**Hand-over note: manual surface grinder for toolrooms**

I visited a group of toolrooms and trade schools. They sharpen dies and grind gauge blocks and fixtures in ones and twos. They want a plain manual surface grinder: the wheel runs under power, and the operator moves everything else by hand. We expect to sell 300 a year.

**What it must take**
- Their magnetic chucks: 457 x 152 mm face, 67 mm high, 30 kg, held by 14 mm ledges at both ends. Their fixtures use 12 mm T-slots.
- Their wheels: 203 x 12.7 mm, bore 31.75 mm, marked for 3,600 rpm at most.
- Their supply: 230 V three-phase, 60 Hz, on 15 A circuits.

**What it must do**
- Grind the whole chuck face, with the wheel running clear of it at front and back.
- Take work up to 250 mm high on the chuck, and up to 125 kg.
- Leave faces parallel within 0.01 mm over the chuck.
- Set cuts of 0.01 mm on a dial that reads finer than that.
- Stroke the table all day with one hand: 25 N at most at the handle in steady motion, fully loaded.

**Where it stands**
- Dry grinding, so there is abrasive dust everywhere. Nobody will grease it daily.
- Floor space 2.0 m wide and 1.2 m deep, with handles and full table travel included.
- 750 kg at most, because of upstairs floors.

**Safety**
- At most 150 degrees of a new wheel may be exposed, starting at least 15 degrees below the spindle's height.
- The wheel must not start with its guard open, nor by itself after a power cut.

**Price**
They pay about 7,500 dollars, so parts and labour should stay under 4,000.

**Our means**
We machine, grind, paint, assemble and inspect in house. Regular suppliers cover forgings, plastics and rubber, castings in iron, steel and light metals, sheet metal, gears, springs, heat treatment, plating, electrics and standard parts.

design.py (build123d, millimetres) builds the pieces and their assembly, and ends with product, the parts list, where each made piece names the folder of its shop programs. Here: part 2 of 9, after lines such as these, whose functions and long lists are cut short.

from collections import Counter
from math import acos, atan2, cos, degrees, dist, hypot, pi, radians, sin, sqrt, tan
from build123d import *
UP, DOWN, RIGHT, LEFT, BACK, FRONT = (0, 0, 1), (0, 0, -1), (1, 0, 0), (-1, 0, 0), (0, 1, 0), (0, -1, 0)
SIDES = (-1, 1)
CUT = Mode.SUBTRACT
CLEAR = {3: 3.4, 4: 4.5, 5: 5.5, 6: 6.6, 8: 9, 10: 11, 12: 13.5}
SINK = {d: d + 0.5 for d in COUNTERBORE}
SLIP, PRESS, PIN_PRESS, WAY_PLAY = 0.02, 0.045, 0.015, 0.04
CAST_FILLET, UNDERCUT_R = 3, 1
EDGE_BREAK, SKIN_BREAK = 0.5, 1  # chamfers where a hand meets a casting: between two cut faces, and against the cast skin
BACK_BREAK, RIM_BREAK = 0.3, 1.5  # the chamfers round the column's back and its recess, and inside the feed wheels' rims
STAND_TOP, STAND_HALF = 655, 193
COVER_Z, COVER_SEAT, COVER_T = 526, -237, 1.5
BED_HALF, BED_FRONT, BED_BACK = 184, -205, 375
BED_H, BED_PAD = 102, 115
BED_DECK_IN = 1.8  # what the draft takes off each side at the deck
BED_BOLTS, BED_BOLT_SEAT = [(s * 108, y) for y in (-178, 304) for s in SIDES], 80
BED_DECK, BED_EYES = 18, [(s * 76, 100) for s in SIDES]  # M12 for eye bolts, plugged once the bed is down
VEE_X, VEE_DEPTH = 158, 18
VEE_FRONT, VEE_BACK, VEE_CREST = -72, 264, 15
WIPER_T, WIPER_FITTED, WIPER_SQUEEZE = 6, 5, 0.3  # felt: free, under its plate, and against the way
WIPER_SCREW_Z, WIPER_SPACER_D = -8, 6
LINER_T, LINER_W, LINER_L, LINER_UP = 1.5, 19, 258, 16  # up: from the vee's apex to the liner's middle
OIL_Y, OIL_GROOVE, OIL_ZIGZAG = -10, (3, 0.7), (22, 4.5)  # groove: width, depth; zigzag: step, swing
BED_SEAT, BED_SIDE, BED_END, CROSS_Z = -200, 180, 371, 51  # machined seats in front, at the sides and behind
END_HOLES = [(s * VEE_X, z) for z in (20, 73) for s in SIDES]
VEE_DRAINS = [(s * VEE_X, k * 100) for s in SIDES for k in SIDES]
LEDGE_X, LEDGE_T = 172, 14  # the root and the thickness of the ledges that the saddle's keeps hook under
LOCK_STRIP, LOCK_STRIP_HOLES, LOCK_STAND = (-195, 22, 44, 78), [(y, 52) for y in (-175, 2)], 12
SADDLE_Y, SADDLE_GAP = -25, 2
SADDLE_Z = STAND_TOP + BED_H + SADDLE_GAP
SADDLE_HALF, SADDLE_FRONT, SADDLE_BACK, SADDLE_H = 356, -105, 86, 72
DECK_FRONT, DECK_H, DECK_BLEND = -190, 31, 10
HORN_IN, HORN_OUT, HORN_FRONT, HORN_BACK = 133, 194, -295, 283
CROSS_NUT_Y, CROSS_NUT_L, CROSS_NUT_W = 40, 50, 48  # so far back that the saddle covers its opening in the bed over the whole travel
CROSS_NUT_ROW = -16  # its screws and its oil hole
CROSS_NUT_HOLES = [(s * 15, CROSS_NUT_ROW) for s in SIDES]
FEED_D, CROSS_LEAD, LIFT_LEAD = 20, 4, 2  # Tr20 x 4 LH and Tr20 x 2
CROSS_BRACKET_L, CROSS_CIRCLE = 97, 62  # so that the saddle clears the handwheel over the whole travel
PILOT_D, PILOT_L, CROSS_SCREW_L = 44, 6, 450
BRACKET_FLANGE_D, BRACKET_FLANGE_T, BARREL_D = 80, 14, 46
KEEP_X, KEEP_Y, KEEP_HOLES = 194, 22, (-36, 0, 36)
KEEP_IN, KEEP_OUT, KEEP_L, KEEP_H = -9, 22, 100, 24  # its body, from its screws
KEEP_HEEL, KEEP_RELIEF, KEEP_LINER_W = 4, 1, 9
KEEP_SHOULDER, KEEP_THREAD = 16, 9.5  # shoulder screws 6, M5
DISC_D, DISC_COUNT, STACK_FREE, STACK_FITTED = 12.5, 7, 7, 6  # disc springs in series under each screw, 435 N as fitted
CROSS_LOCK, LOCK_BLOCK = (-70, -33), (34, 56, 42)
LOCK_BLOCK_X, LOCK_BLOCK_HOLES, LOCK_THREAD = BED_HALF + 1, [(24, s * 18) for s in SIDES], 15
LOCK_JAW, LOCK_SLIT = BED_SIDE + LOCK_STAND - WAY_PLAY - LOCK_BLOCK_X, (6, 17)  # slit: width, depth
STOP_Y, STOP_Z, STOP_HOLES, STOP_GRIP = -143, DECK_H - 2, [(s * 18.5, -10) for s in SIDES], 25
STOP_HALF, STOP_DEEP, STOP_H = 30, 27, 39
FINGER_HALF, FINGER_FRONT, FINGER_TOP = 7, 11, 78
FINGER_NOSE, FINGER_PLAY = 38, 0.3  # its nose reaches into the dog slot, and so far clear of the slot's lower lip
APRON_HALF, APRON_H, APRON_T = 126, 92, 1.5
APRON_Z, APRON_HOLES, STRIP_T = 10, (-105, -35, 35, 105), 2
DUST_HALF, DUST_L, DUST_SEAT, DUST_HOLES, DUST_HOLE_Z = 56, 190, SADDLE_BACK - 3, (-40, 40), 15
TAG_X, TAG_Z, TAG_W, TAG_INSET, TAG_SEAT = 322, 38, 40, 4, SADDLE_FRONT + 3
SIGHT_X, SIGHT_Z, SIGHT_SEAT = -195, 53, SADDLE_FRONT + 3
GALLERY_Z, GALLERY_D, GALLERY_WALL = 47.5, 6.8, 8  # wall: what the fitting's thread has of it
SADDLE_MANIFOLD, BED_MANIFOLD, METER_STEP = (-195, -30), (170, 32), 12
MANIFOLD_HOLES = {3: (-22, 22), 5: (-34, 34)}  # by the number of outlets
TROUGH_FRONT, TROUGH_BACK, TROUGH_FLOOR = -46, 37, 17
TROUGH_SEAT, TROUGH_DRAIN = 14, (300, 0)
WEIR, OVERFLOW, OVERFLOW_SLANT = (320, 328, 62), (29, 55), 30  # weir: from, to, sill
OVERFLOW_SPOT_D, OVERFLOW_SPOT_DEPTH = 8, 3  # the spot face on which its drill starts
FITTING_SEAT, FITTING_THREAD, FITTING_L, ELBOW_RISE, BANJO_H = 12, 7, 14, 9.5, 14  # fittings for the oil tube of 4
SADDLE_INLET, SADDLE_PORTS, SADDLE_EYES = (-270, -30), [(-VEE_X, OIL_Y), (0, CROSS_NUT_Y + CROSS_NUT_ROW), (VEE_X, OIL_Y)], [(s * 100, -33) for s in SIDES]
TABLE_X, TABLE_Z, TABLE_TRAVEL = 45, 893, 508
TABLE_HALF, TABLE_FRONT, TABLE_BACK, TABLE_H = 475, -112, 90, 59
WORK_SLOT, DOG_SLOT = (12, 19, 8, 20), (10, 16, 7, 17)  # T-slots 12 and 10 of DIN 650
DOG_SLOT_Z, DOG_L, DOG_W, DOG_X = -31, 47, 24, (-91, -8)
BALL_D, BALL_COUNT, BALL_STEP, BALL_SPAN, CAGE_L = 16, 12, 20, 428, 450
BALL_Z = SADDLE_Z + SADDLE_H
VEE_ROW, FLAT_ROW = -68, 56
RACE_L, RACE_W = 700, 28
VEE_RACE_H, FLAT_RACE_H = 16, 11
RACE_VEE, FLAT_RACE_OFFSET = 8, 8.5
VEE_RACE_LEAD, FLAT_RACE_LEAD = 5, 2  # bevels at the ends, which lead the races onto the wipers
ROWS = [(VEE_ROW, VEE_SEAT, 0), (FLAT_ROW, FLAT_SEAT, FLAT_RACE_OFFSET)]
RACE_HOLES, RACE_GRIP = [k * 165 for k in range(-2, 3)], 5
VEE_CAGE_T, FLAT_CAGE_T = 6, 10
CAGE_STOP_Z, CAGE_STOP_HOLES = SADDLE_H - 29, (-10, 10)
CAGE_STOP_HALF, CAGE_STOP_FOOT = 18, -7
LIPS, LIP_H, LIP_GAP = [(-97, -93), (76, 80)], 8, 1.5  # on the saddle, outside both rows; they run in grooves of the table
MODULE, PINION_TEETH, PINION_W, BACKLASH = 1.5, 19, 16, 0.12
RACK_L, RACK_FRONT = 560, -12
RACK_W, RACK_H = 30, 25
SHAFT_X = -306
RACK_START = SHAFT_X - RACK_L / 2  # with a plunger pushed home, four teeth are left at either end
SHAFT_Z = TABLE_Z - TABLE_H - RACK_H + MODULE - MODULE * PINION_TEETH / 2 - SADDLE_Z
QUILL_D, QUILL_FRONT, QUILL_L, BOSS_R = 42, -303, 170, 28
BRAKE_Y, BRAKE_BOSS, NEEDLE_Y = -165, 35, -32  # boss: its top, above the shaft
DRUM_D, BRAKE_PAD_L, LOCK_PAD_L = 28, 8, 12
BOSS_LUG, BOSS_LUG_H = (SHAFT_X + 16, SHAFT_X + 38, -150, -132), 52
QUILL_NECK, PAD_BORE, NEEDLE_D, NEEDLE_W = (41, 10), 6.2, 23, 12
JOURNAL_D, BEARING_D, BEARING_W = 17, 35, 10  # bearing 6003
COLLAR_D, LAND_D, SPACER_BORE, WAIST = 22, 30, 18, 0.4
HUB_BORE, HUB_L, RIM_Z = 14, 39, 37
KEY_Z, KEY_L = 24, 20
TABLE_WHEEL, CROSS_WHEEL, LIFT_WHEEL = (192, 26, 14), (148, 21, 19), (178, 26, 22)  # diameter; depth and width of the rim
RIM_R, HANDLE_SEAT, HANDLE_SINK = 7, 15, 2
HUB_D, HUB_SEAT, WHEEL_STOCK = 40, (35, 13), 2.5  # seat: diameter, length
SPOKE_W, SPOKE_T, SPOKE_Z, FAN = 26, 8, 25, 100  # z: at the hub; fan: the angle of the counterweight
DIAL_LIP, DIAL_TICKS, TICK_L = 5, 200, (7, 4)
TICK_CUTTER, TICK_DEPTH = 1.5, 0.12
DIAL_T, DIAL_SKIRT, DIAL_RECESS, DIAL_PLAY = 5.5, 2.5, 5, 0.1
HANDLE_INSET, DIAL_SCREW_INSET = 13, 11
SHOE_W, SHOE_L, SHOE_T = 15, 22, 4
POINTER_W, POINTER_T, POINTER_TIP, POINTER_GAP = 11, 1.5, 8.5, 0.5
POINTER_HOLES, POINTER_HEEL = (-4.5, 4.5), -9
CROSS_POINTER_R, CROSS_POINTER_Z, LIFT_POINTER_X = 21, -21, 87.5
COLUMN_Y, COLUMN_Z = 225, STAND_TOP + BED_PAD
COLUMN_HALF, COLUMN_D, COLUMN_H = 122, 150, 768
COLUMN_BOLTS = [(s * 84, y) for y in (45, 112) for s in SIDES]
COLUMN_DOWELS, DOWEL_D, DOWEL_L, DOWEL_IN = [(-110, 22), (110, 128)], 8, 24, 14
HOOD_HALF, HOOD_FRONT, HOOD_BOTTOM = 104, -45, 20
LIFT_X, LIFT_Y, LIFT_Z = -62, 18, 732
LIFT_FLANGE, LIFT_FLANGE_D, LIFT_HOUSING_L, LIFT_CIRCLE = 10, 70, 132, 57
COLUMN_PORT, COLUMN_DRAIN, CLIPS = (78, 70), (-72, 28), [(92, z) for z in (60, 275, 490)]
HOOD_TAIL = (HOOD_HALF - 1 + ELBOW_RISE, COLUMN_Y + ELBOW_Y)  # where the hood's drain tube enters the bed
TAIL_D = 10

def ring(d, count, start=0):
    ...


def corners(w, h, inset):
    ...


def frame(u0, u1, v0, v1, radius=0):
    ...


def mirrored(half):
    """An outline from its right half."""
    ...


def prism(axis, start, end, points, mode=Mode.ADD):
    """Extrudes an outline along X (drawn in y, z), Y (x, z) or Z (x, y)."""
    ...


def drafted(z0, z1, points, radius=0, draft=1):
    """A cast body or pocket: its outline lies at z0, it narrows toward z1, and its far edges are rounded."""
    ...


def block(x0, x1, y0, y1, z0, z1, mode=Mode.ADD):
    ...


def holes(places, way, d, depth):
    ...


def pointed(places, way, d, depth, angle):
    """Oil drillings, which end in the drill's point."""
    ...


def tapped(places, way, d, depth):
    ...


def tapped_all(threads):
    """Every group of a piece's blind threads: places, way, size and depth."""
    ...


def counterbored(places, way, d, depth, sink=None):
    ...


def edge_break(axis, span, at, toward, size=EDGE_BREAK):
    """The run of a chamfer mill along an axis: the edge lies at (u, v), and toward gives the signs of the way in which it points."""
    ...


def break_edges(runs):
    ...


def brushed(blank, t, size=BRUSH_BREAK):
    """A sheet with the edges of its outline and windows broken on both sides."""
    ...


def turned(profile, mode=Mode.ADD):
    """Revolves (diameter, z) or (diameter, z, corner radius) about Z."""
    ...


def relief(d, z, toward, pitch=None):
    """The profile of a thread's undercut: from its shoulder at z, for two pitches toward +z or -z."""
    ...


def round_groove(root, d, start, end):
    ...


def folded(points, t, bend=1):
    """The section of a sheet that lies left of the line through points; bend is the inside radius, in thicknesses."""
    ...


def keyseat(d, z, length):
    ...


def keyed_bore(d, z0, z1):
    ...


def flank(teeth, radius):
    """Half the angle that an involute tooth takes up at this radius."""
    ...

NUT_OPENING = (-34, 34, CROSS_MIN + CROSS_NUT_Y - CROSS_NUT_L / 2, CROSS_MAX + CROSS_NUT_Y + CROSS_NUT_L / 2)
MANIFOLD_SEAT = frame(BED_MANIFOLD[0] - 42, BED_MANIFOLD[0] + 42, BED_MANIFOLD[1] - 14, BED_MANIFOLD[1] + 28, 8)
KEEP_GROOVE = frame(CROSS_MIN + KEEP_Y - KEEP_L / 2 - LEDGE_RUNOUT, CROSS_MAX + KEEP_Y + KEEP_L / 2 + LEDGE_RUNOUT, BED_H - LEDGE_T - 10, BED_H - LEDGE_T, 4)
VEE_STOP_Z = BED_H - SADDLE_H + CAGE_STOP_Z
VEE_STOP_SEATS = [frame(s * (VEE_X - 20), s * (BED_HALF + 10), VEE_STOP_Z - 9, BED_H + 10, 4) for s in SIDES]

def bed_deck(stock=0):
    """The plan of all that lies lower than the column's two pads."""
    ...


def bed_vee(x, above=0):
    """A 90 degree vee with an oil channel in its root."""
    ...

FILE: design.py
def cast_bed(stock=0):
    with BuildPart() as bed:
        add(drafted(-stock, BED_PAD + stock, frame(-BED_HALF, BED_HALF, BED_FRONT, BED_BACK, 15)))
        add(drafted(BED_PAD + stock, BED_H + stock, bed_deck(stock), *((CAST_FILLET, 2) if stock else (0, 0))), mode=CUT)
        # rooms between the ribs, open below
        half = [(74, BED_FRONT + 26, 15), (108, -145, 15), (108, 165, 15)]
        add(drafted(-stock, BED_H - BED_DECK, mirrored(half), 6, 1.5), mode=CUT)
        add(drafted(-stock, BED_H - 26, frame(-88, 88, 181, BED_BACK - 22, 15), 6, 1.5), mode=CUT)
        add([drafted(-stock, BED_H - 32, frame(s * 123, s * (BED_HALF - 21), y0, y1, 12), 6, 1.5) for s in SIDES for y0, y1 in ((BED_FRONT + 24, -22), (-8, 150), (166, BED_BACK - 22))], mode=CUT)
        for x in (-VEE_X, VEE_X):
            prism("Y", BED_FRONT, BED_BACK, [(x - VEE_DEPTH + 3, BED_H + stock), (x, BED_H - VEE_DEPTH + 3 + stock, 4), (x + VEE_DEPTH - 3, BED_H + stock)], CUT)
        add(drafted(BED_H + stock, BED_H - BED_DECK, frame(*[v + s * stock for v, s in zip(NUT_OPENING, (1, -1, 1, -1))], 10), draft=1.5), mode=CUT)
    return bed.part


BRACKET_SCREWS = ring(CROSS_CIRCLE, 4, 45)
BED_THREADS = {
    "manifold": ([(-BED_SIDE, BED_MANIFOLD[0] + u, BED_MANIFOLD[1]) for u in MANIFOLD_HOLES[3]], RIGHT, 5, 11),
    "cross bracket": ([(x, BED_SEAT, CROSS_Z + z) for x, z in BRACKET_SCREWS], BACK, 6, 15),
    "column": ([(x, COLUMN_Y + y, BED_PAD) for x, y in COLUMN_BOLTS], DOWN, 12, 28),
    "lock strip": ([(BED_SIDE, y, z) for y, z in LOCK_STRIP_HOLES], LEFT, 6, 13),
    "vee stops": ([(s * VEE_X + u, BED_SEAT, VEE_STOP_Z) for s in SIDES for u in CAGE_STOP_HOLES], BACK, 4, 9),
    "end plate": ([(x, BED_END, z) for x, z in END_HOLES], FRONT, 5, 11),
}


# Spent oil falls through these into the stand's pan: from the vees, the hood and the column's foot
BED_DRAINS = [([(x, y, BED_H - VEE_DEPTH) for x, y in VEE_DRAINS], 5, 20), ([(*HOOD_TAIL, BED_H)], TAIL_D, BED_H + 1), ([(COLUMN_DRAIN[0], COLUMN_Y + COLUMN_DRAIN[1], BED_PAD)], 8, 42)]


def bed_breaks():
    """The edges of its deck, at both sides and in front."""
    half, front = BED_HALF - BED_DECK_IN, BED_FRONT + BED_DECK_IN
    sides = [edge_break("Y", (BED_FRONT, BED_BACK), (s * half, BED_H), (s, 1), SKIN_BREAK) for s in SIDES]
    return sides + [edge_break("X", (-VEE_X, VEE_X), (front, BED_H), (-1, 1), SKIN_BREAK)]


def make_bed():
    with BuildPart() as bed:
        add(cast_bed())
        for s in SIDES:
            prism("Y", BED_FRONT, BED_BACK, bed_vee(s * VEE_X), CUT)
            prism("X", s * LEDGE_X, s * BED_HALF, KEEP_GROOVE, CUT)
        prism("Z", BED_H - BED_DECK - 6, BED_H, frame(*NUT_OPENING, 10), CUT)
        block(-BED_HALF, BED_HALF, BED_END, BED_BACK, 0, BED_PAD, CUT)
        prism("X", -BED_HALF - 1, -BED_SIDE, MANIFOLD_SEAT, CUT)
        for seat in VEE_STOP_SEATS:
            prism("Y", BED_FRONT, BED_SEAT, seat, CUT)
        holes([(BED_SIDE, y, z) for y, z in LOCK_STRIP_HOLES], RIGHT, 14, BED_HALF - BED_SIDE)
        for places, d, depth in BED_DRAINS:
            holes(places, DOWN, d, depth)
        holes([(0, BED_SEAT, CROSS_Z)], FRONT, BRACKET_FLANGE_D + 2, 6)
        holes([(0, BED_SEAT, CROSS_Z)], BACK, PILOT_D, 30)
        counterbored([(x, y, BED_PAD) for x, y in BED_BOLTS], DOWN, 12, BED_PAD, BED_PAD - BED_BOLT_SEAT)
        holes([(x, y, BED_H) for x, y in BED_EYES], DOWN, 12, BED_DECK)
        holes([(x, COLUMN_Y + y, BED_PAD) for x, y in COLUMN_DOWELS], DOWN, DOWEL_D - PIN_PRESS, DOWEL_IN)
        tapped_all(BED_THREADS)
        break_edges(bed_breaks())
    return bed.part


def cut_bed_end_plate():
    """Bedded in sealant, it closes the rear ends of both vees."""
    with BuildPart() as plate:
        prism("Z", 0, STRIP_T, frame(-VEE_X - VEE_DEPTH, VEE_X + VEE_DEPTH, 4, BED_H, 3))
        holes([(x, z, 0) for x, z in END_HOLES], UP, CLEAR[5], STRIP_T)
    return plate.part


def make_bed_end_plate():
    return brushed(cut_bed_end_plate(), STRIP_T)


def make_lock_strip():
    """Stands off the bed's side, and gives sideways, so that the cross lock puts no force into the vees."""
    with BuildPart() as strip:
        prism("Z", 0, STRIP_T, frame(*LOCK_STRIP, 4))
        holes([(y, z, 0) for y, z in LOCK_STRIP_HOLES], UP, CLEAR[6], STRIP_T)
    return strip.part


# ---------------------------------------------------------------- handwheels

def wheel_end(span, under=WAIST):
    """A handwheel's shaft from its collar outward: two journals with a waist between them, the hub's seat, and M10."""
    seat, waist, end = HUB_BORE - SLIP, JOURNAL_D - under, HUB_L + 12
    return [(COLLAR_D, -span), (JOURNAL_D, -span), (JOURNAL_D, BEARING_W + 1 - span), (waist, BEARING_W + 2 - span), (waist, -BEARING_W - 2), (JOURNAL_D, -BEARING_W - 1),
            (JOURNAL_D, -1), (JOURNAL_D - 1, -0.5), (seat, -0.5), (seat, HUB_L - 1.5), (seat - 1, HUB_L - 1), *relief(10, HUB_L - 1, 1), (10, end - 1), (8, end), (0, end)]


BEARING_SPANS = CROSS_SPAN, TABLE_SPAN, LIFT_SPAN = CROSS_BRACKET_L + PILOT_L, QUILL_L, LIFT_HOUSING_L


def make_bearing_spacer(span):
    """The handwheel's nut clamps both inner rings against it, so that the balls carry none of that force."""
    return make_tube(SPACER_BORE, COLLAR_D, span - 2 * BEARING_W)


DRUM_L = TABLE_SPAN - 2 * BEARING_W
DRUM_ENDS = [[(COLLAR_D, z), (COLLAR_D, z + inward), (DRUM_D, z + 4 * inward)] for z, inward in ((0, 1), (DRUM_L, -1))]


def make_table_spacer():
    """Also the drum that the table's brake bears on: thick in the wall, and reamed to run true on its shaft."""
    return make_turned((JOURNAL_D, 0), *DRUM_ENDS[0], *DRUM_ENDS[1][::-1], (JOURNAL_D, DRUM_L))


def bearing_bore(length):
    """Two seats for 6003 with a land between them, from the inner end to z = 0."""
    return [(BEARING_D + 1, -length), (BEARING_D, 0.5 - length), (BEARING_D, BEARING_W - length), (LAND_D, BEARING_W - length),
            (LAND_D, -BEARING_W), (BEARING_D, -BEARING_W), (BEARING_D, -0.5), (BEARING_D + 1, 0)]


# The turned back of a hub, from the face that bears on the inner ring
HUB_BACK = [(COLLAR_D, 0), (COLLAR_D, 0.5), (HUB_SEAT[0] - 1, 0.5), (HUB_SEAT[0], 1), HUB_SEAT, (HUB_D + 2, HUB_SEAT[1])]


def rim_faces(size):
    return [RIM_Z + s * size[1] / 2 for s in SIDES]


def cast_handwheel(d, wide, back, front, edge, fan=0):
    """Hub, dished web and rim, with stock. Two windows leave a spoke to the handle, and opposite it another, or a fan that offsets the handle's weight."""
    inner, outer, low, high, middle = d - 2 * wide, d + 2 * WHEEL_STOCK, back - WHEEL_STOCK, front + WHEEL_STOCK, (back + front) / 2
    under, over = [[(HUB_D, SPOKE_Z + s * SPOKE_T / 2, CAST_FILLET), (inner, middle + s * SPOKE_T / 2, CAST_FILLET)] for s in SIDES]
    rim = [(inner + 1, low, edge), (outer, low, edge), (outer + 1, middle), (outer, high, edge), (inner + 1, high, edge)]
    with BuildPart() as wheel:
        turned([(0, -WHEEL_STOCK), (HUB_D - 1, -WHEEL_STOCK), *under, *rim, *over[::-1], (HUB_D - 1, HUB_L + WHEEL_STOCK, 4.5), (0, HUB_L + WHEEL_STOCK)])
        with BuildSketch() as windows:
            Circle(inner / 2 - 0.2)
            Circle(HUB_D / 2 + 0.4, mode=CUT)
            Rectangle(d, SPOKE_W, mode=CUT)
            if fan:
                Polygon((0, 0), *[(-d, -s * d * tan(radians(fan / 2))) for s in SIDES], align=None, mode=CUT)
            fillet(windows.vertices(), 2 * CAST_FILLET)
        extrude(amount=high, taper=1, mode=CUT)
        fillet(wheel.edges(Select.LAST).filter_by(lambda e: abs((e % 0.5).Z) < 0.9), CAST_FILLET)
    return wheel.part


def cast_table_wheel():
    d, _, wide = TABLE_WHEEL
    return cast_handwheel(d, wide, *rim_faces(TABLE_WHEEL), RIM_R)


TABLE_HANDLE = (TABLE_WHEEL[0] / 2 - HANDLE_SEAT / 2, 0, rim_faces(TABLE_WHEEL)[1] - HANDLE_SINK)


def make_table_wheel():
    (d, _, wide), (back, front) = TABLE_WHEEL, rim_faces(TABLE_WHEEL)
    with BuildPart() as wheel:
        add(cast_table_wheel())
        turned([(0, 0), *HUB_BACK, (d - 2 * wide, back), (d, back, RIM_R), (d, front, RIM_R), (HUB_D, front), (HUB_D, HUB_L), (0, HUB_L)], Mode.INTERSECT)
        holes([TABLE_HANDLE], UP, HANDLE_SEAT, HANDLE_SINK + 1)
        holes([TABLE_HANDLE], DOWN, 8, front - back)
        keyed_bore(HUB_BORE, 0, HUB_L)
    return wheel.part


def feed_rim(size):
    """The turned rim of a feed wheel from back to front: the dial's seat, which is a little shorter than the dial's bore, and the lip."""
    (d, _, wide), (back, front) = size, rim_faces(size)
    seat, start, lip = d - 2 * DIAL_T - DIAL_PLAY, back + DIAL_RECESS + DIAL_PLAY, front - DIAL_LIP
    return [(d - 2 * wide, start), (seat - 1, start), (seat, start + 0.5), (seat, lip), (d, lip), (d, front, 2.5), (d - 2 * wide, front)]


def on_rim(size, inset):
    return (size[0] / 2 - inset, 0, rim_faces(size)[1])


def dial_screw_seat(size):
    return on_rim(size, size[0] - DIAL_SCREW_INSET)


def cast_feed_wheel(size):
    (d, _, wide), ((_, back), *_, (_, front)) = size, feed_rim(size)
    return cast_handwheel(d, wide, back, front, 1.5, FAN)


def rim_break(size):
    """The chamfer inside the rim's face, where the fingers lie; it runs out past the cast skin."""
    inner, front = feed_rim(size)[-1]
    return [(inner + 2 * RIM_BREAK - 0.5, front), (inner - 0.5, front - RIM_BREAK), (inner - 0.5, front)]


def make_feed_wheel(size):
    with BuildPart() as wheel:
        add(cast_feed_wheel(size))
        turned([(0, 0), *HUB_BACK, *feed_rim(size), (HUB_D, HUB_L), (0, HUB_L)], Mode.INTERSECT)
        turned(rim_break(size), CUT)
        holes([on_rim(size, HANDLE_INSET)], DOWN, 8, size[1])
        holes([dial_screw_seat(size)], DOWN, CLEAR[4], size[1])
        keyed_bore(HUB_BORE, 0, HUB_L)
    return wheel.part


def make_cross_wheel():
    return make_feed_wheel(CROSS_WHEEL)


def make_elevating_wheel():
    return make_feed_wheel(LIFT_WHEEL)


def dial_bore(size):
    """From the back: the skirt that hides the shoe, the step that the shoe bears on, and the bore."""
    d, deep, _ = size
    skirt, bore, width = d - 2 * DIAL_SKIRT, d - 2 * DIAL_T, deep - DIAL_LIP
    return [(skirt, 0), (skirt, DIAL_RECESS), (bore, DIAL_RECESS), (bore, width - 0.5), (bore + 1, width)]


def make_dial(size):
    """A ring on a feed wheel's rim, which is turned to zero and clamped; z = 0 is the edge that the pointer reads."""
    d, bore = size[0], dial_bore(size)
    ticks = [(x, y, 0) for x, y in ring(d + TICK_CUTTER - 2 * TICK_DEPTH, DIAL_TICKS, 180 / DIAL_TICKS)]
    with BuildPart() as dial:
        turned([*bore, (d, bore[-1][1]), (d, 0)])
        for long, length in zip((True, False), TICK_L):
            holes([at for k, at in enumerate(ticks) if (k % 5 == 0) == long], UP, TICK_CUTTER, length)
    return dial.part


def make_cross_dial():  # 0.02 a division
    return make_dial(CROSS_WHEEL)


def make_elevating_dial():  # 0.005 a division
    return make_dial(LIFT_WHEEL)


def make_dial_shoe():
    """The thumb screw draws it against the dial's step, and so the dial against the wheel's lip; the skirt keeps it from turning."""
    with BuildPart() as shoe:
        with BuildSketch():
            RectangleRounded(SHOE_W, SHOE_L, 3)
            Circle(4 / 2, mode=CUT)
        extrude(amount=SHOE_T)
    return shoe.part


def make_pointer(knee, dial, height):
    """A cranked strip that ends just short of the dial's edge, and level with it. The origin lies between its screws."""
    end, half, level = dial - POINTER_GAP, POINTER_W / 2, height - POINTER_T
    with BuildPart() as pointer:
        prism("Y", -half, half, folded([(POINTER_HEEL, 0), (knee, 0), (end - POINTER_TIP, level), (end, level)], POINTER_T, 1.6))
        chamfer(pointer.edges().filter_by(Axis.Z).group_by(Axis.X)[-1], half - 0.5)
        fillet(pointer.edges().filter_by(Axis.Z).group_by(Axis.X)[0], 2)
        holes([(u, 0, 0) for u in POINTER_HOLES], UP, CLEAR[4], POINTER_T)
    return pointer.part


def make_cross_pointer():
    return make_pointer(29, rim_faces(CROSS_WHEEL)[0] - CROSS_POINTER_Z, CROSS_WHEEL[0] / 2 - CROSS_POINTER_R)


def make_elevating_pointer():
    return make_pointer(16, COLUMN_HALF + LIFT_FLANGE + rim_faces(LIFT_WHEEL)[0] - LIFT_POINTER_X, LIFT_WHEEL[0] / 2 - LIFT_Y + HOOD_FRONT)


# ---------------------------------------------------------------- saddle and cross feed

def saddle_vee(x, inset=LINER_T, crest=VEE_CREST):
    """A male vee whose flanks lie inset from those of the bed."""
    half = VEE_DEPTH + SADDLE_GAP - inset * sqrt(2)
    return [(x - half, 0), (x + crest - half, -crest), (x + half - crest, -crest), (x + half, 0)]


# Each flank's oil hole, on the iron; z points out of the flank
FLANKS = [Pos(x, OIL_Y, -VEE_DEPTH - SADDLE_GAP) * Rot(0, s * 135, 0) * Pos(-s * LINER_UP, 0, -LINER_T) for x in (-VEE_X, VEE_X) for s in SIDES]
RACK_GATE = frame(RACK_FRONT - 3, RACK_FRONT + RACK_W + 3, SHAFT_Z + 10, SADDLE_H + 10)
APRON_SEAT, DUST_PLATE_SEAT = frame(-APRON_HALF - 2, APRON_HALF + 2, -10, APRON_Z + 10, 4), frame(-DUST_HALF - 3, DUST_HALF + 3, -10, 26, 4)
STOP_SEAT = frame(-STOP_HALF - 2, STOP_HALF + 2, STOP_Y - STOP_DEEP - 10, STOP_Y + STOP_DEEP + 2, 5)
OIL_SEAT = frame(SADDLE_INLET[0] - 8, SADDLE_MANIFOLD[0] + 46, SADDLE_INLET[1] - 10, SADDLE_INLET[1] + 10, 5)

GALLERY_MOUTHS = [((SIGHT_X, TROUGH_FRONT + 1, GALLERY_Z), FRONT), ((SIGHT_X, TROUGH_BACK - 1, GALLERY_Z), BACK)]  # a fitting's place, and the way in
PORT_SEATS = [(x, y, TROUGH_SEAT) for x, y in SADDLE_PORTS]
SADDLE_FITTINGS = [*GALLERY_MOUTHS, *[(at, DOWN) for at in PORT_SEATS]]
TAG_RECESS = frame(*[at + s * (TAG_W / 2 + 2) for at in (TAG_X, TAG_Z) for s in SIDES], 4)
TAG_HOLES = [(TAG_X + x, TAG_SEAT, TAG_Z + z) for x, z in corners(TAG_W, TAG_W, TAG_INSET)]
OVERFLOW_WAY, OVERFLOW_L = (0, -sin(radians(OVERFLOW_SLANT)), cos(radians(OVERFLOW_SLANT))), 50
OVERFLOW_START = Vector(*OVERFLOW) - Vector(OVERFLOW_WAY) * OVERFLOW_SPOT_DEPTH
QUILL_BORES = [(QUILL_D, QUILL_FRONT + QUILL_L), (28, QUILL_FRONT + QUILL_L + 10), (NEEDLE_D + 1, NEEDLE_Y - 1), (NEEDLE_D, NEEDLE_Y + NEEDLE_W), (JOURNAL_D + 1, RACK_FRONT)]  # diameter, floor
# The rooms between the ribs of the underside, with their heights: under the races, the deck and the horns
SADDLE_ROOMS = [((x0, x1, SADDLE_FRONT + 12, TROUGH_FRONT - 12), 30) for x0, x1 in ((-272, -194), (-121, -30), (30, 121), (218, SADDLE_HALF - 14))]
SADDLE_ROOMS += [((s * (KEEP_X + 24), s * (SADDLE_HALF - 14), TROUGH_BACK + 12, SADDLE_BACK - 12), 30) for s in SIDES]
SADDLE_ROOMS += [((x0, x1, DECK_FRONT + 20, SADDLE_FRONT - 3), DECK_H - 12) for x0, x1 in ((-268, -194), (-182, -32), (32, 182))]
SADDLE_ROOMS += [((s * (HORN_IN + 12), s * (HORN_OUT - 12), HORN_FRONT + 18, DECK_FRONT), DECK_H - 12) for s in SIDES]
SADDLE_LANDS = [(SADDLE_FRONT, LIPS[0][0]), (LIPS[0][1], LIPS[1][0]), (LIPS[1][1], SADDLE_BACK)]  # its top: in front of, between and behind the lips


def saddle_room(room, high, stock=0):
    return drafted(-stock, high, frame(*room, 8), 5, 2)


def cast_saddle(stock=0):
    """The outside and the trough."""
    front, top = DECK_FRONT - 3, SHAFT_Z + BOSS_R
    right = [(HORN_IN, front, 6), (HORN_IN, HORN_FRONT), (HORN_OUT, HORN_FRONT), (HORN_OUT, HORN_BACK), (HORN_IN, HORN_BACK), (HORN_IN, 0, 6)]
    left = [(-x, *rest) for x, *rest in right[::-1]]
    with BuildPart() as deck:  # with its four horns, and an arm to the table drive's boss
        add(drafted(-stock, DECK_H, [*right, *left[:3], (-HORN_OUT, 0, 6), (SHAFT_X, 0), (SHAFT_X, front), (-HORN_OUT, front, 6), *left[3:]]))
        fillet(deck.edges().group_by(Axis.Z)[-1].filter_by(lambda e: abs(e.center().Y) > HORN_BACK - 1), 24)
        fillet(deck.edges().filter_by(Axis.Y).group_by(Axis.Z)[-1].sort_by(Axis.X)[1:], 12)
    with BuildPart() as boss:
        add(drafted(-stock, top, frame(SHAFT_X - BOSS_R - 1, SHAFT_X + BOSS_R + 1, front - 5, SADDLE_FRONT + 5)))
        fillet(boss.edges().filter_by(Axis.Y).group_by(Axis.Z)[-1], 20)
        with Locations((SHAFT_X, BRAKE_Y, SHAFT_Z)):  # for the brake lever's thread
            add(make_turned((0, 0), (24, 0), (20, BRAKE_BOSS, 2), (0, BRAKE_BOSS)))
        fillet(boss.edges(Select.NEW), CAST_FILLET)
        add(drafted(0, BOSS_LUG_H, frame(*BOSS_LUG, 5), 2))
        fillet(boss.edges(Select.NEW).filter_by(lambda e: e.center().Z > 1), CAST_FILLET)
    with BuildPart() as saddle:
        crest, (start, stop) = SADDLE_H + LIP_H + stock, SADDLE_LANDS[1]
        add(drafted(-stock, crest, frame(-SADDLE_HALF - 6, SADDLE_HALF + 6, SADDLE_FRONT, SADDLE_BACK, 12)))
        add(drafted(crest, SADDLE_H + stock, frame(-TABLE_HALF, TABLE_HALF, start + stock, stop - stock), CAST_FILLET, 2), mode=CUT)
        for body, radius in ((deck, DECK_BLEND), (boss, CAST_FILLET)):
            add(body.part)
            fillet(saddle.edges(Select.NEW).filter_by(lambda e: e.center().Z > 1 - stock), radius)
        # the oil trough, with bosses for the needle bearing and two eye bolts
        end, face = SADDLE_HALF - 14, RACK_FRONT - 5
        eyes = [(x + u, y, 8) for x, _ in SADDLE_EYES for u, y in ((-16, TROUGH_FRONT), (-16, face), (16, face), (16, TROUGH_FRONT))]
        trough = [(-end, face, 8), (SHAFT_X + 20, face, 8), (SHAFT_X + 20, TROUGH_FRONT, 8), *eyes, (end, TROUGH_FRONT, 8), (end, TROUGH_BACK, 8), (-end, TROUGH_BACK, 8)]
        add(drafted(SADDLE_H + stock, TROUGH_FLOOR, trough, 4, 1.5), mode=CUT)
    return saddle.part


SADDLE_THREADS = {
    "races": ([(x, row + offset, SADDLE_H - seat) for row, seat, offset in ROWS for x in RACE_HOLES], DOWN, 4, 9),
    "stop block": ([(x, STOP_Y + y, STOP_Z) for x, y in STOP_HOLES], DOWN, 8, 18),
    "eye bolts": ([(x, y, SADDLE_H) for x, y in SADDLE_EYES], DOWN, 12, 22),
    "manifold": ([(SADDLE_MANIFOLD[0] + u, SADDLE_MANIFOLD[1], TROUGH_SEAT) for u in MANIFOLD_HOLES[5]], DOWN, 5, TROUGH_SEAT + 2),
    "lock block": ([(LOCK_BLOCK_X + x, CROSS_LOCK[0] + y, 0) for x, y in LOCK_BLOCK_HOLES], UP, 6, 13),
    "keeps": ([(s * KEEP_X, KEEP_Y + y, 0) for s in SIDES for y in KEEP_HOLES], UP, 5, KEEP_THREAD + 1),
    "front wipers": ([(s * VEE_X, VEE_FRONT, WIPER_SCREW_Z) for s in SIDES], BACK, 4, 11),
    "rear wipers": ([(s * VEE_X, VEE_BACK, WIPER_SCREW_Z) for s in SIDES], FRONT, 4, 11),
    "apron": ([(x, DECK_FRONT, APRON_Z) for x in APRON_HOLES], BACK, 5, 11),
    "dust plate": ([(x, DUST_SEAT, DUST_HOLE_Z) for x in DUST_HOLES], FRONT, 5, 11),
    "left cage stops": ([(-SADDLE_HALF, row + u, CAGE_STOP_Z) for row, *_ in ROWS for u in CAGE_STOP_HOLES], RIGHT, 4, 9),
    "right cage stops": ([(SADDLE_HALF, row + u, CAGE_STOP_Z) for row, *_ in ROWS for u in CAGE_STOP_HOLES], LEFT, 4, 9),
}


def saddle_breaks():
    """The edges of its underside that overhang the bed: at both ends, and along the horns."""
    runs, past = [], DECK_BLEND + 1
    for s in SIDES:
        runs += [edge_break("Y", (SADDLE_FRONT, SADDLE_BACK), (s * SADDLE_HALF, 0), (s, -1)),
                 edge_break("X", (s * (HORN_OUT + past), s * SADDLE_HALF), (SADDLE_BACK, 0), (1, -1), SKIN_BREAK),
                 *[edge_break("Y", span, (s * HORN_OUT, 0), (s, -1), SKIN_BREAK) for span in ((HORN_FRONT, DECK_FRONT - past), (SADDLE_BACK + past, HORN_BACK))]]
    return runs + [edge_break("X", (HORN_OUT + past, SADDLE_HALF), (SADDLE_FRONT, 0), (-1, -1), SKIN_BREAK)]


def make_saddle():
    with BuildPart() as saddle:
        add(cast_saddle())
        add([saddle_room(*room) for room in SADDLE_ROOMS], mode=CUT)
        for s in SIDES:
            block(s * SADDLE_HALF, s * (SADDLE_HALF + 10), SADDLE_FRONT, SADDLE_BACK, 0, SADDLE_H + LIP_H, CUT)
            prism("Y", VEE_FRONT, VEE_BACK, saddle_vee(s * VEE_X))  # male vees
        for land in SADDLE_LANDS:
            block(-SADDLE_HALF, SADDLE_HALF, *land, SADDLE_H, SADDLE_H + LIP_H, CUT)
        # the rack's gate and the seats of the races, with their oil galleries
        prism("X", -SADDLE_HALF, 20 - SADDLE_HALF, RACK_GATE, CUT)
        for row, seat, offset in ROWS:
            block(-SADDLE_HALF, SADDLE_HALF, row - RACE_W / 2, row + RACE_W / 2, SADDLE_H - seat, SADDLE_H, CUT)
            holes([(SIGHT_X, row + offset, GALLERY_Z)], UP, 3, 10)
        holes([(SIGHT_X, SIGHT_SEAT, SIGHT_Z)], FRONT, 28, 5)
        holes([(SIGHT_X, SIGHT_SEAT, SIGHT_Z)], BACK, 20, 12)
        holes([(SIGHT_X, SIGHT_SEAT, SIGHT_Z)], BACK, 18.5, 15)
        holes([(SIGHT_X, SIGHT_SEAT, GALLERY_Z)], BACK, 6, SADDLE_BACK - SIGHT_SEAT)
        for at, way in GALLERY_MOUTHS:
            holes([Vector(at) + Vector(way) * GALLERY_WALL], way, GALLERY_D, 45)
        holes([(SIGHT_X, SADDLE_BACK, GALLERY_Z)], FRONT, 8, 12)
        # table drive
        for d, floor in QUILL_BORES:
            holes([(SHAFT_X, floor, SHAFT_Z)], FRONT, d, floor - QUILL_FRONT)
        holes([(SHAFT_X, BRAKE_Y, 0)], UP, 8, SHAFT_Z + BRAKE_BOSS)  # quill screw below, brake above
        # seats and threads for what it carries
        prism("Y", DECK_FRONT - 5, DECK_FRONT, APRON_SEAT, CUT)
        prism("Y", DUST_SEAT, SADDLE_BACK, DUST_PLATE_SEAT, CUT)
        prism("Z", STOP_Z, SADDLE_H, STOP_SEAT, CUT)
        prism("Y", SADDLE_FRONT, TAG_SEAT, TAG_RECESS, CUT)
        holes(TAG_HOLES, BACK, 2, 7)
        counterbored([(x, CROSS_NUT_Y + y, TROUGH_FLOOR) for x, y in CROSS_NUT_HOLES], DOWN, 8, TROUGH_FLOOR, TROUGH_FLOOR - TROUGH_SEAT)
        tapped_all(SADDLE_THREADS)
        # oil: inlet, manifold, ports to the cross nut and to each flank, drain
        prism("Z", TROUGH_SEAT, SADDLE_H, OIL_SEAT, CUT)
        holes([(*SADDLE_INLET, 0), (*TROUGH_DRAIN, 0)], UP, 8, TROUGH_FLOOR)
        pointed(PORT_SEATS, DOWN, 4, TROUGH_SEAT, 118)
        holes(PORT_SEATS, UP, FITTING_SEAT, 4)
        tapped(PORT_SEATS, DOWN, 6, FITTING_THREAD)
        # the races spill over a weir into the trough, which fills until the pinion dips, and overflows into the bed
        block(*WEIR[:2], VEE_ROW, FLAT_ROW, WEIR[2], SADDLE_H, CUT)
        holes([OVERFLOW_START], OVERFLOW_WAY, OVERFLOW_SPOT_D, 2 * OVERFLOW_SPOT_DEPTH)
        holes([OVERFLOW_START], OVERFLOW_WAY, 5, OVERFLOW_L)
        with Locations(*FLANKS):
            Cylinder(1.5, LINER_UP - LINER_T, align=(Align.CENTER, Align.CENTER, Align.MAX), mode=CUT)
        break_edges(saddle_breaks())
    return saddle.part


LINER = frame(-LINER_W / 2, LINER_W / 2, VEE_FRONT + 1 - OIL_Y, VEE_FRONT + 1 + LINER_L - OIL_Y, 1)
ZIGZAG = [((-1) ** k * OIL_ZIGZAG[1], (k + 0.5) * OIL_ZIGZAG[0]) for k in range(-3, 9)]


def make_way_liner():  # origin on its back, at the oil hole
    width, depth = OIL_GROOVE
    with BuildPart() as liner:
        prism("Z", 0, LINER_T, LINER)
        with BuildSketch(Plane.XY.offset(LINER_T)):
            for a, b in zip(ZIGZAG, ZIGZAG[1:]):
                SlotCenterPoint((Vector(a) + Vector(b)) / 2, b, width)
        extrude(amount=-depth, mode=CUT)
        holes([(0, 0, 0)], UP, 4, LINER_T)
    return liner.part


WIPER = [(x, y, 0.5) for x, y in saddle_vee(0, -WIPER_SQUEEZE, VEE_DEPTH)]


def make_way_wiper():  # drawn free: it presses on both flanks
    with BuildPart() as wiper:
        prism("Z", 0, WIPER_T, WIPER)
        holes([(0, WIPER_SCREW_Z, 0)], UP, WIPER_SPACER_D, WIPER_T)
    return wiper.part


def make_wiper_retainer():
    """Clamps a felt to the end of a male vee. Its screw is reached along the bed's vee with the saddle right forward, in front once the vee stop is off."""
    with BuildPart() as retainer:
        prism("Z", 0, STRIP_T, [(x, y, 1) for x, y in saddle_vee(0)])
        holes([(0, WIPER_SCREW_Z, 0)], UP, CLEAR[4], STRIP_T)
    return retainer.part


KEEP_TOE, KEEP_FACE, KEEP_SEAT = LEDGE_X + 1 - KEEP_X, -SADDLE_GAP - LEDGE_T - LINER_T, STACK_FITTED - KEEP_SHOULDER
KEEP_PLAN, KEEP_POCKET = frame(KEEP_TOE, KEEP_OUT, -KEEP_L / 2, KEEP_L / 2, 2), DISC_D + 0.5


def make_keep():  # origin on its top, at the middle screw
    """A sprung strap: its heel stands on the saddle, and its lined tongue presses up on the bed's ledge with 720 N, however the liners wear."""
    with BuildPart() as keep:
        prism("Z", -KEEP_H, 0, KEEP_PLAN)
        block(KEEP_TOE, KEEP_IN, -KEEP_L, KEEP_L, KEEP_FACE, 0, CUT)
        block(KEEP_IN, KEEP_OUT - KEEP_HEEL, -KEEP_L, KEEP_L, -KEEP_RELIEF, 0, CUT)
        holes([(0, y, 0) for y in KEEP_HOLES], DOWN, CLEAR[6], KEEP_H)
        holes([(0, y, KEEP_SEAT) for y in KEEP_HOLES], DOWN, KEEP_POCKET, KEEP_H)
    return keep.part


KEEP_LINER = frame(0, KEEP_LINER_W, 2 - KEEP_L / 2, KEEP_L / 2 - 2, 1)


def make_keep_liner():  # runs dry on the ground ledge, at 0.8 N/mm2
    with BuildPart() as liner:
        prism("Z", 0, LINER_T, KEEP_LINER)
    return liner.part


def make_saddle_tag():
    return make_label(TAG_W, TAG_W, TAG_INSET)


def make_lock_block():  # origin on its top, at the face toward the bed
    """A C-clamp: the lever's pad pinches the lock strip against the jaw."""
    (wide, long, high), (slit, depth) = LOCK_BLOCK, LOCK_SLIT
    with BuildPart() as lock:
        prism("Z", -high, 0, frame(0, wide, -long / 2, long / 2, 3))
        block(LOCK_JAW, LOCK_JAW + slit, -long, long, -high, depth - high, CUT)
        counterbored([(x, y, -high) for x, y in LOCK_BLOCK_HOLES], UP, 6, high)
        holes([(LOCK_JAW + slit, 0, CROSS_LOCK[1])], RIGHT, PAD_BORE, wide)
        tapped([(wide, 0, CROSS_LOCK[1])], LEFT, 8, LOCK_THREAD)
    return lock.part


def make_cage_stop():
    """Closes the end of a race's seat, or the front of a cross vee: it keeps the oil in, and a cage that has crept. A second one clamps a race's wiper."""
    with BuildPart() as stop:
        prism("Z", 0, STRIP_T, frame(-CAGE_STOP_HALF, CAGE_STOP_HALF, CAGE_STOP_FOOT, SADDLE_H - CAGE_STOP_Z, 3))
        holes([(u, 0, 0) for u in CAGE_STOP_HOLES], UP, CLEAR[4], STRIP_T)
    return stop.part


WIPER_SHOULDER = TABLE_Z - TABLE_H - BALL_Z - 0.5  # above the balls' centres, just clear of the table


def make_race_wiper(tip):
    """Wipes the table's race as it comes back over the saddle; drawn free. The tip's right half is measured from the balls' centres."""
    top = [(u, v + SADDLE_H - CAGE_STOP_Z, 0.5) for u, v in [(CAGE_STOP_HALF, WIPER_SHOULDER), *tip]]
    with BuildPart() as wiper:
        prism("Z", 0, WIPER_T, mirrored([(CAGE_STOP_HALF, CAGE_STOP_FOOT, 3), *top]))
        holes([(u, 0, 0) for u in CAGE_STOP_HOLES], UP, WIPER_SPACER_D, WIPER_T)
    return wiper.part


def make_vee_wiper():
    apex = (BALL_D / 2 + WIPER_SQUEEZE) * sqrt(2)
    return make_race_wiper([(apex - WIPER_SHOULDER, WIPER_SHOULDER), (1, apex - 1)])


def make_flat_wiper():
    return make_race_wiper([(RACE_W / 2 - 0.5, v) for v in (WIPER_SHOULDER, BALL_D / 2 + WIPER_SQUEEZE)])


BRACKET_FACE = BRACKET_FLANGE_T - CROSS_BRACKET_L
BRACKET_FOOT = [(PILOT_D - 2, -CROSS_SPAN), (PILOT_D - SLIP, 1 - CROSS_SPAN), (PILOT_D - SLIP, -CROSS_BRACKET_L), (BRACKET_FLANGE_D - 1, -CROSS_BRACKET_L),
                (BRACKET_FLANGE_D, 0.5 - CROSS_BRACKET_L), (BRACKET_FLANGE_D, BRACKET_FACE + 3)]
POINTER_FLAT, POINTER_SCREWS = CROSS_POINTER_Z + POINTER_HEEL - 2, [(0, CROSS_POINTER_R, CROSS_POINTER_Z + u) for u in POINTER_HOLES]


def cast_cross_bracket():
    """With stock on both ends and round the flange, out of which the pilot is turned; the mould parts along the axis."""
    rim, end = BRACKET_FLANGE_D + 2 * WHEEL_STOCK, WHEEL_STOCK + 1
    with BuildPart() as bracket:
        turned([(0, end), (BARREL_D, end), (BARREL_D + 2, BRACKET_FACE + 2, 4), (rim, BRACKET_FACE, 4), (rim, -CROSS_SPAN - end), (0, -CROSS_SPAN - end)])
        add(Part() + [Plane.YZ * drafted(0, s * rim, frame(-rim, rim, -CROSS_SPAN - end, end), draft=2) for s in SIDES], mode=Mode.INTERSECT)
    return bracket.part


def make_cross_bracket():
    with BuildPart() as bracket:
        add(cast_cross_bracket())
        turned([*BRACKET_FOOT, (BRACKET_FLANGE_D, 0), *bearing_bore(CROSS_SPAN)[::-1]], Mode.INTERSECT)
        counterbored([(x, y, BRACKET_FACE + 4) for x, y in BRACKET_SCREWS], DOWN, 6, BRACKET_FLANGE_T + 4, SINK[6] + 4)
        block(-BARREL_D, BARREL_D, CROSS_POINTER_R, BARREL_D, POINTER_FLAT, 0, CUT)
        holes(POINTER_SCREWS, FRONT, 4, CROSS_POINTER_R)
    return bracket.part


CROSS_THREAD, CROSS_ROOT, CROSS_COLLAR = (-CROSS_SCREW_L, -CROSS_SPAN - 14), 15, -CROSS_SPAN - 6


def make_cross_screw():
    end, start = CROSS_THREAD
    with BuildPart() as screw:
        turned([(0, end), (CROSS_ROOT, end), (FEED_D, end + 2.5), (FEED_D, start), (CROSS_ROOT, start), (CROSS_ROOT, CROSS_COLLAR), (COLLAR_D, CROSS_COLLAR), *wheel_end(CROSS_SPAN)])
        keyseat(HUB_BORE, KEY_Z, KEY_L)
    return screw.part


CROSS_NUT_TOP = BED_H + SADDLE_GAP - CROSS_Z
CROSS_NUT = [(s * CROSS_NUT_W / 2, z, r) for s in SIDES for z, r in ((-18, 6), (CROSS_NUT_TOP, 0.5))[::s]]


def make_cross_nut():
    with BuildPart() as nut:
        prism("Y", -CROSS_NUT_L / 2, CROSS_NUT_L / 2, CROSS_NUT)
        holes([(0, -CROSS_NUT_L / 2, 0)], BACK, FEED_D, CROSS_NUT_L)
        tapped([(x, y, CROSS_NUT_TOP) for x, y in CROSS_NUT_HOLES], DOWN, 8, 18)
        holes([(0, CROSS_NUT_ROW, 0)], UP, 4, CROSS_NUT_TOP)
    return nut.part


def make_apron():
    drop = SADDLE_Z + APRON_Z - STAND_TOP - CROSS_Z
    with BuildPart() as apron:
        prism("Z", 0, APRON_T, [(-APRON_HALF, 8), (4 - APRON_HALF, 8 - APRON_H, 14), (APRON_HALF - 4, 8 - APRON_H, 14), (APRON_HALF, 8)])
        with BuildSketch():
            SlotCenterPoint((0, -APRON_H), (0, -drop), 84)
        extrude(amount=APRON_T, mode=CUT)
        holes([(x, 0, 0) for x in APRON_HOLES], UP, CLEAR[5], APRON_T)
    return apron.part


def make_apron_strip():
    with BuildPart() as strip:
        with BuildSketch():
            RectangleRounded(2 * APRON_HALF, 16, 2)
            with Locations(*[(x, 0) for x in APRON_HOLES]):
                Circle(CLEAR[5] / 2, mode=CUT)
        extrude(amount=STRIP_T)
    return strip.part


def make_dust_plate():
    """Covers the cross screw behind the saddle, and runs in under the column."""
    with BuildPart() as plate:
        prism("X", -DUST_HALF, DUST_HALF, folded([(0, 23), (0, 0), (DUST_L, 0)], COVER_T))
        holes([(x, 0, DUST_HOLE_Z) for x in DUST_HOLES], BACK, CLEAR[5], COVER_T)
    return plate.part


STOP_SIDE = [(-STOP_DEEP, 0), (STOP_DEEP, 0), (STOP_DEEP, STOP_H), (5 - STOP_DEEP, STOP_H, 3)]
FORK_HALF, FORK_FLOOR, STOP_PIN_Y, STOP_PIN_Z, STOP_PIN_D = FINGER_HALF + 0.05, 15, 8, 23, 6
FINGER_CHIN = TABLE_Z + DOG_SLOT_Z - DOG_SLOT[0] / 2 + FINGER_PLAY - SADDLE_Z - STOP_Z
FINGER_SIDE = [(-4, FORK_FLOOR, 1), (STOP_DEEP, FORK_FLOOR), (STOP_DEEP, FINGER_CHIN, 3), (FINGER_NOSE, FINGER_CHIN), (FINGER_NOSE, FINGER_TOP, 1),
               (FINGER_FRONT, FINGER_TOP, 4), (-4, STOP_H - 8, 6)]


def make_stop_block():
    with BuildPart() as stop:
        prism("X", -STOP_HALF, STOP_HALF, STOP_SIDE)
        block(-FORK_HALF, FORK_HALF, -STOP_DEEP, STOP_DEEP, FORK_FLOOR, STOP_H, CUT)
        holes([(STOP_HALF, STOP_PIN_Y, STOP_PIN_Z)], LEFT, STOP_PIN_D - PIN_PRESS, 2 * STOP_HALF)
        counterbored([(x, y, STOP_H) for x, y in STOP_HOLES], DOWN, 8, STOP_H, STOP_H - STOP_GRIP)
    return stop.part


def make_stop_finger():
    """Hardened, and pinned in the block's fork; the dogs strike its sides, and its nose keeps the table from tipping off its balls."""
    with BuildPart() as finger:
        prism("X", -FINGER_HALF, FINGER_HALF, FINGER_SIDE)
        holes([(FINGER_HALF, STOP_PIN_Y, STOP_PIN_Z)], LEFT, STOP_PIN_D + WAY_PLAY, 2 * FINGER_HALF)
    return finger.part


def race_holes(y, top):
    """For the screws, and for the oil that wells up from the saddle's gallery."""
    counterbored([(x, y, top) for x in RACE_HOLES], DOWN, 4, top, top - RACE_GRIP)
    holes([(SIGHT_X, y, 0)], UP, 3, top)


def race_leads(top, size):
    """What the bevels take off both ends, in x, z."""
    return [[(s * (RACE_L / 2 + u), top + v) for u, v in ((-size - 2, 2), (2, 2), (2, -size - 2))] for s in SIDES]


def make_vee_race():
    root, half = VEE_RACE_H - RACE_VEE, RACE_W / 2 - SLIP / 2
    with BuildPart() as race:
        prism("X", -RACE_L / 2, RACE_L / 2, [(-half, 0), (half, 0), (half, VEE_RACE_H), (RACE_VEE, VEE_RACE_H), (2, root + 2), (2, root - 0.5, 1),
                                             (-2, root - 0.5, 1), (-2, root + 2), (-RACE_VEE, VEE_RACE_H), (-half, VEE_RACE_H)])
        race_holes(0, VEE_RACE_H)
        for lead in race_leads(VEE_RACE_H, VEE_RACE_LEAD):
            prism("Y", -RACE_W, RACE_W, lead, CUT)
    return race.part


def make_flat_race():
    with BuildPart() as race:
        Box(RACE_L, RACE_W - SLIP, FLAT_RACE_H, align=(Align.CENTER, Align.CENTER, Align.MIN))
        race_holes(FLAT_RACE_OFFSET, FLAT_RACE_H)
        for lead in race_leads(FLAT_RACE_H, FLAT_RACE_LEAD):
            prism("Y", -RACE_W, RACE_W, lead, CUT)
    return race.part


# Half of the balls stand close at each end of the cage, so that all of them stay loaded at the stroke's end
BALLS = sorted(s * (BALL_SPAN / 2 - k * BALL_STEP) for s in SIDES for k in range(BALL_COUNT // 2))


def make_cage(thickness):
    with BuildPart() as cage:
        with BuildSketch():
            RectangleRounded(CAGE_L, RACE_W - 0.6, 3)
            with Locations(*[(x, 0) for x in BALLS]):
                Circle(BALL_D / 2 + 0.15, mode=CUT)
        extrude(amount=thickness)
    return cage.part


def make_vee_cage():
    return make_cage(VEE_CAGE_T)


def make_flat_cage():
    return make_cage(FLAT_CAGE_T)


BRAKE_Z, QUILL_PLUG_Z = QUILL_FRONT - BRAKE_Y, -90  # along the quill


def make_quill():
    d, (neck, wide) = QUILL_D - SLIP, QUILL_NECK
    with BuildPart() as quill:
        turned([(d - 2, 0), (d, -1), (d, 1 - QUILL_L), (d - 2, -QUILL_L), *bearing_bore(QUILL_L)])
        turned(frame(neck, QUILL_D, BRAKE_Z - wide / 2, BRAKE_Z + wide / 2), CUT)  # takes the set screw's burr
        holes([(0, 0, BRAKE_Z)], BACK, PAD_BORE, QUILL_D)  # for the brake pad
        holes([(0, 0, QUILL_PLUG_Z)], RIGHT, 5, QUILL_D)  # oil hole
    return quill.part


PINION_Z = QUILL_FRONT - RACK_FRONT - PINION_W  # along the table shaft
NEEDLE_SHOULDER = QUILL_FRONT - NEEDLE_Y + 0.3  # shuts the needle cup in against the floor of its bore
SHAFT_UNDERCUTS, UNDERCUT_ROOT = [(NEEDLE_SHOULDER - 2.2, NEEDLE_SHOULDER), (-TABLE_SPAN, 2.2 - TABLE_SPAN)], JOURNAL_D - 1  # at both ends of its collar
PINION_END = [(8, PINION_Z - 14.5), (10, PINION_Z - 13.5), *relief(10, PINION_Z + 1, -1)[::-1], (11, PINION_Z + 1), (12 - SLIP, PINION_Z + 1.5), (12 - SLIP, PINION_Z + PINION_W),
              (JOURNAL_D - 1, PINION_Z + PINION_W), (JOURNAL_D, PINION_Z + PINION_W + 1.5), (JOURNAL_D, NEEDLE_SHOULDER), (COLLAR_D, NEEDLE_SHOULDER)]


def make_table_shaft():  # the needles run on it
    with BuildPart() as shaft:
        turned([(0, PINION_END[0][1]), *PINION_END, *wheel_end(TABLE_SPAN, SLIP)])
        for span in SHAFT_UNDERCUTS:
            round_groove(UNDERCUT_ROOT, COLLAR_D, *span)
        keyseat(HUB_BORE, KEY_Z, KEY_L)
        keyseat(12, PINION_Z + PINION_W / 2, 12)
    return shaft.part


def make_pinion():
    pitch = MODULE * PINION_TEETH / 2
    radii = [pitch - 1.25 * MODULE, pitch * cos(radians(20)), pitch - MODULE / 3, pitch, pitch + MODULE / 2, pitch + MODULE]
    with BuildPart() as pinion:
        with BuildSketch():
            with BuildLine():
                for k in range(PINION_TEETH):
                    middle, step = 2 * pi * k / PINION_TEETH, 2 * pi / PINION_TEETH
                    rise, fall, after = ([(r * cos(a + s * flank(PINION_TEETH, r)), r * sin(a + s * flank(PINION_TEETH, r))) for r in radii]
                                         for a, s in ((middle, -1), (middle, 1), (middle + step, -1)))
                    for side in (rise, fall):
                        Line(side[0], side[1])
                        Spline(*side[1:])
                    RadiusArc(rise[-1], fall[-1], -radii[-1])
                    RadiusArc(fall[0], after[0], -radii[0])
            make_face()
        extrude(amount=PINION_W, dir=UP)
        keyed_bore(12, 0, PINION_W)
    return pinion.part


RACK_GAPS = [(SHAFT_X - TABLE_X - RACK_START) % (pi * MODULE) + k * pi * MODULE for k in range(-1, int(RACK_L / pi / MODULE) + 1)]  # from end to end
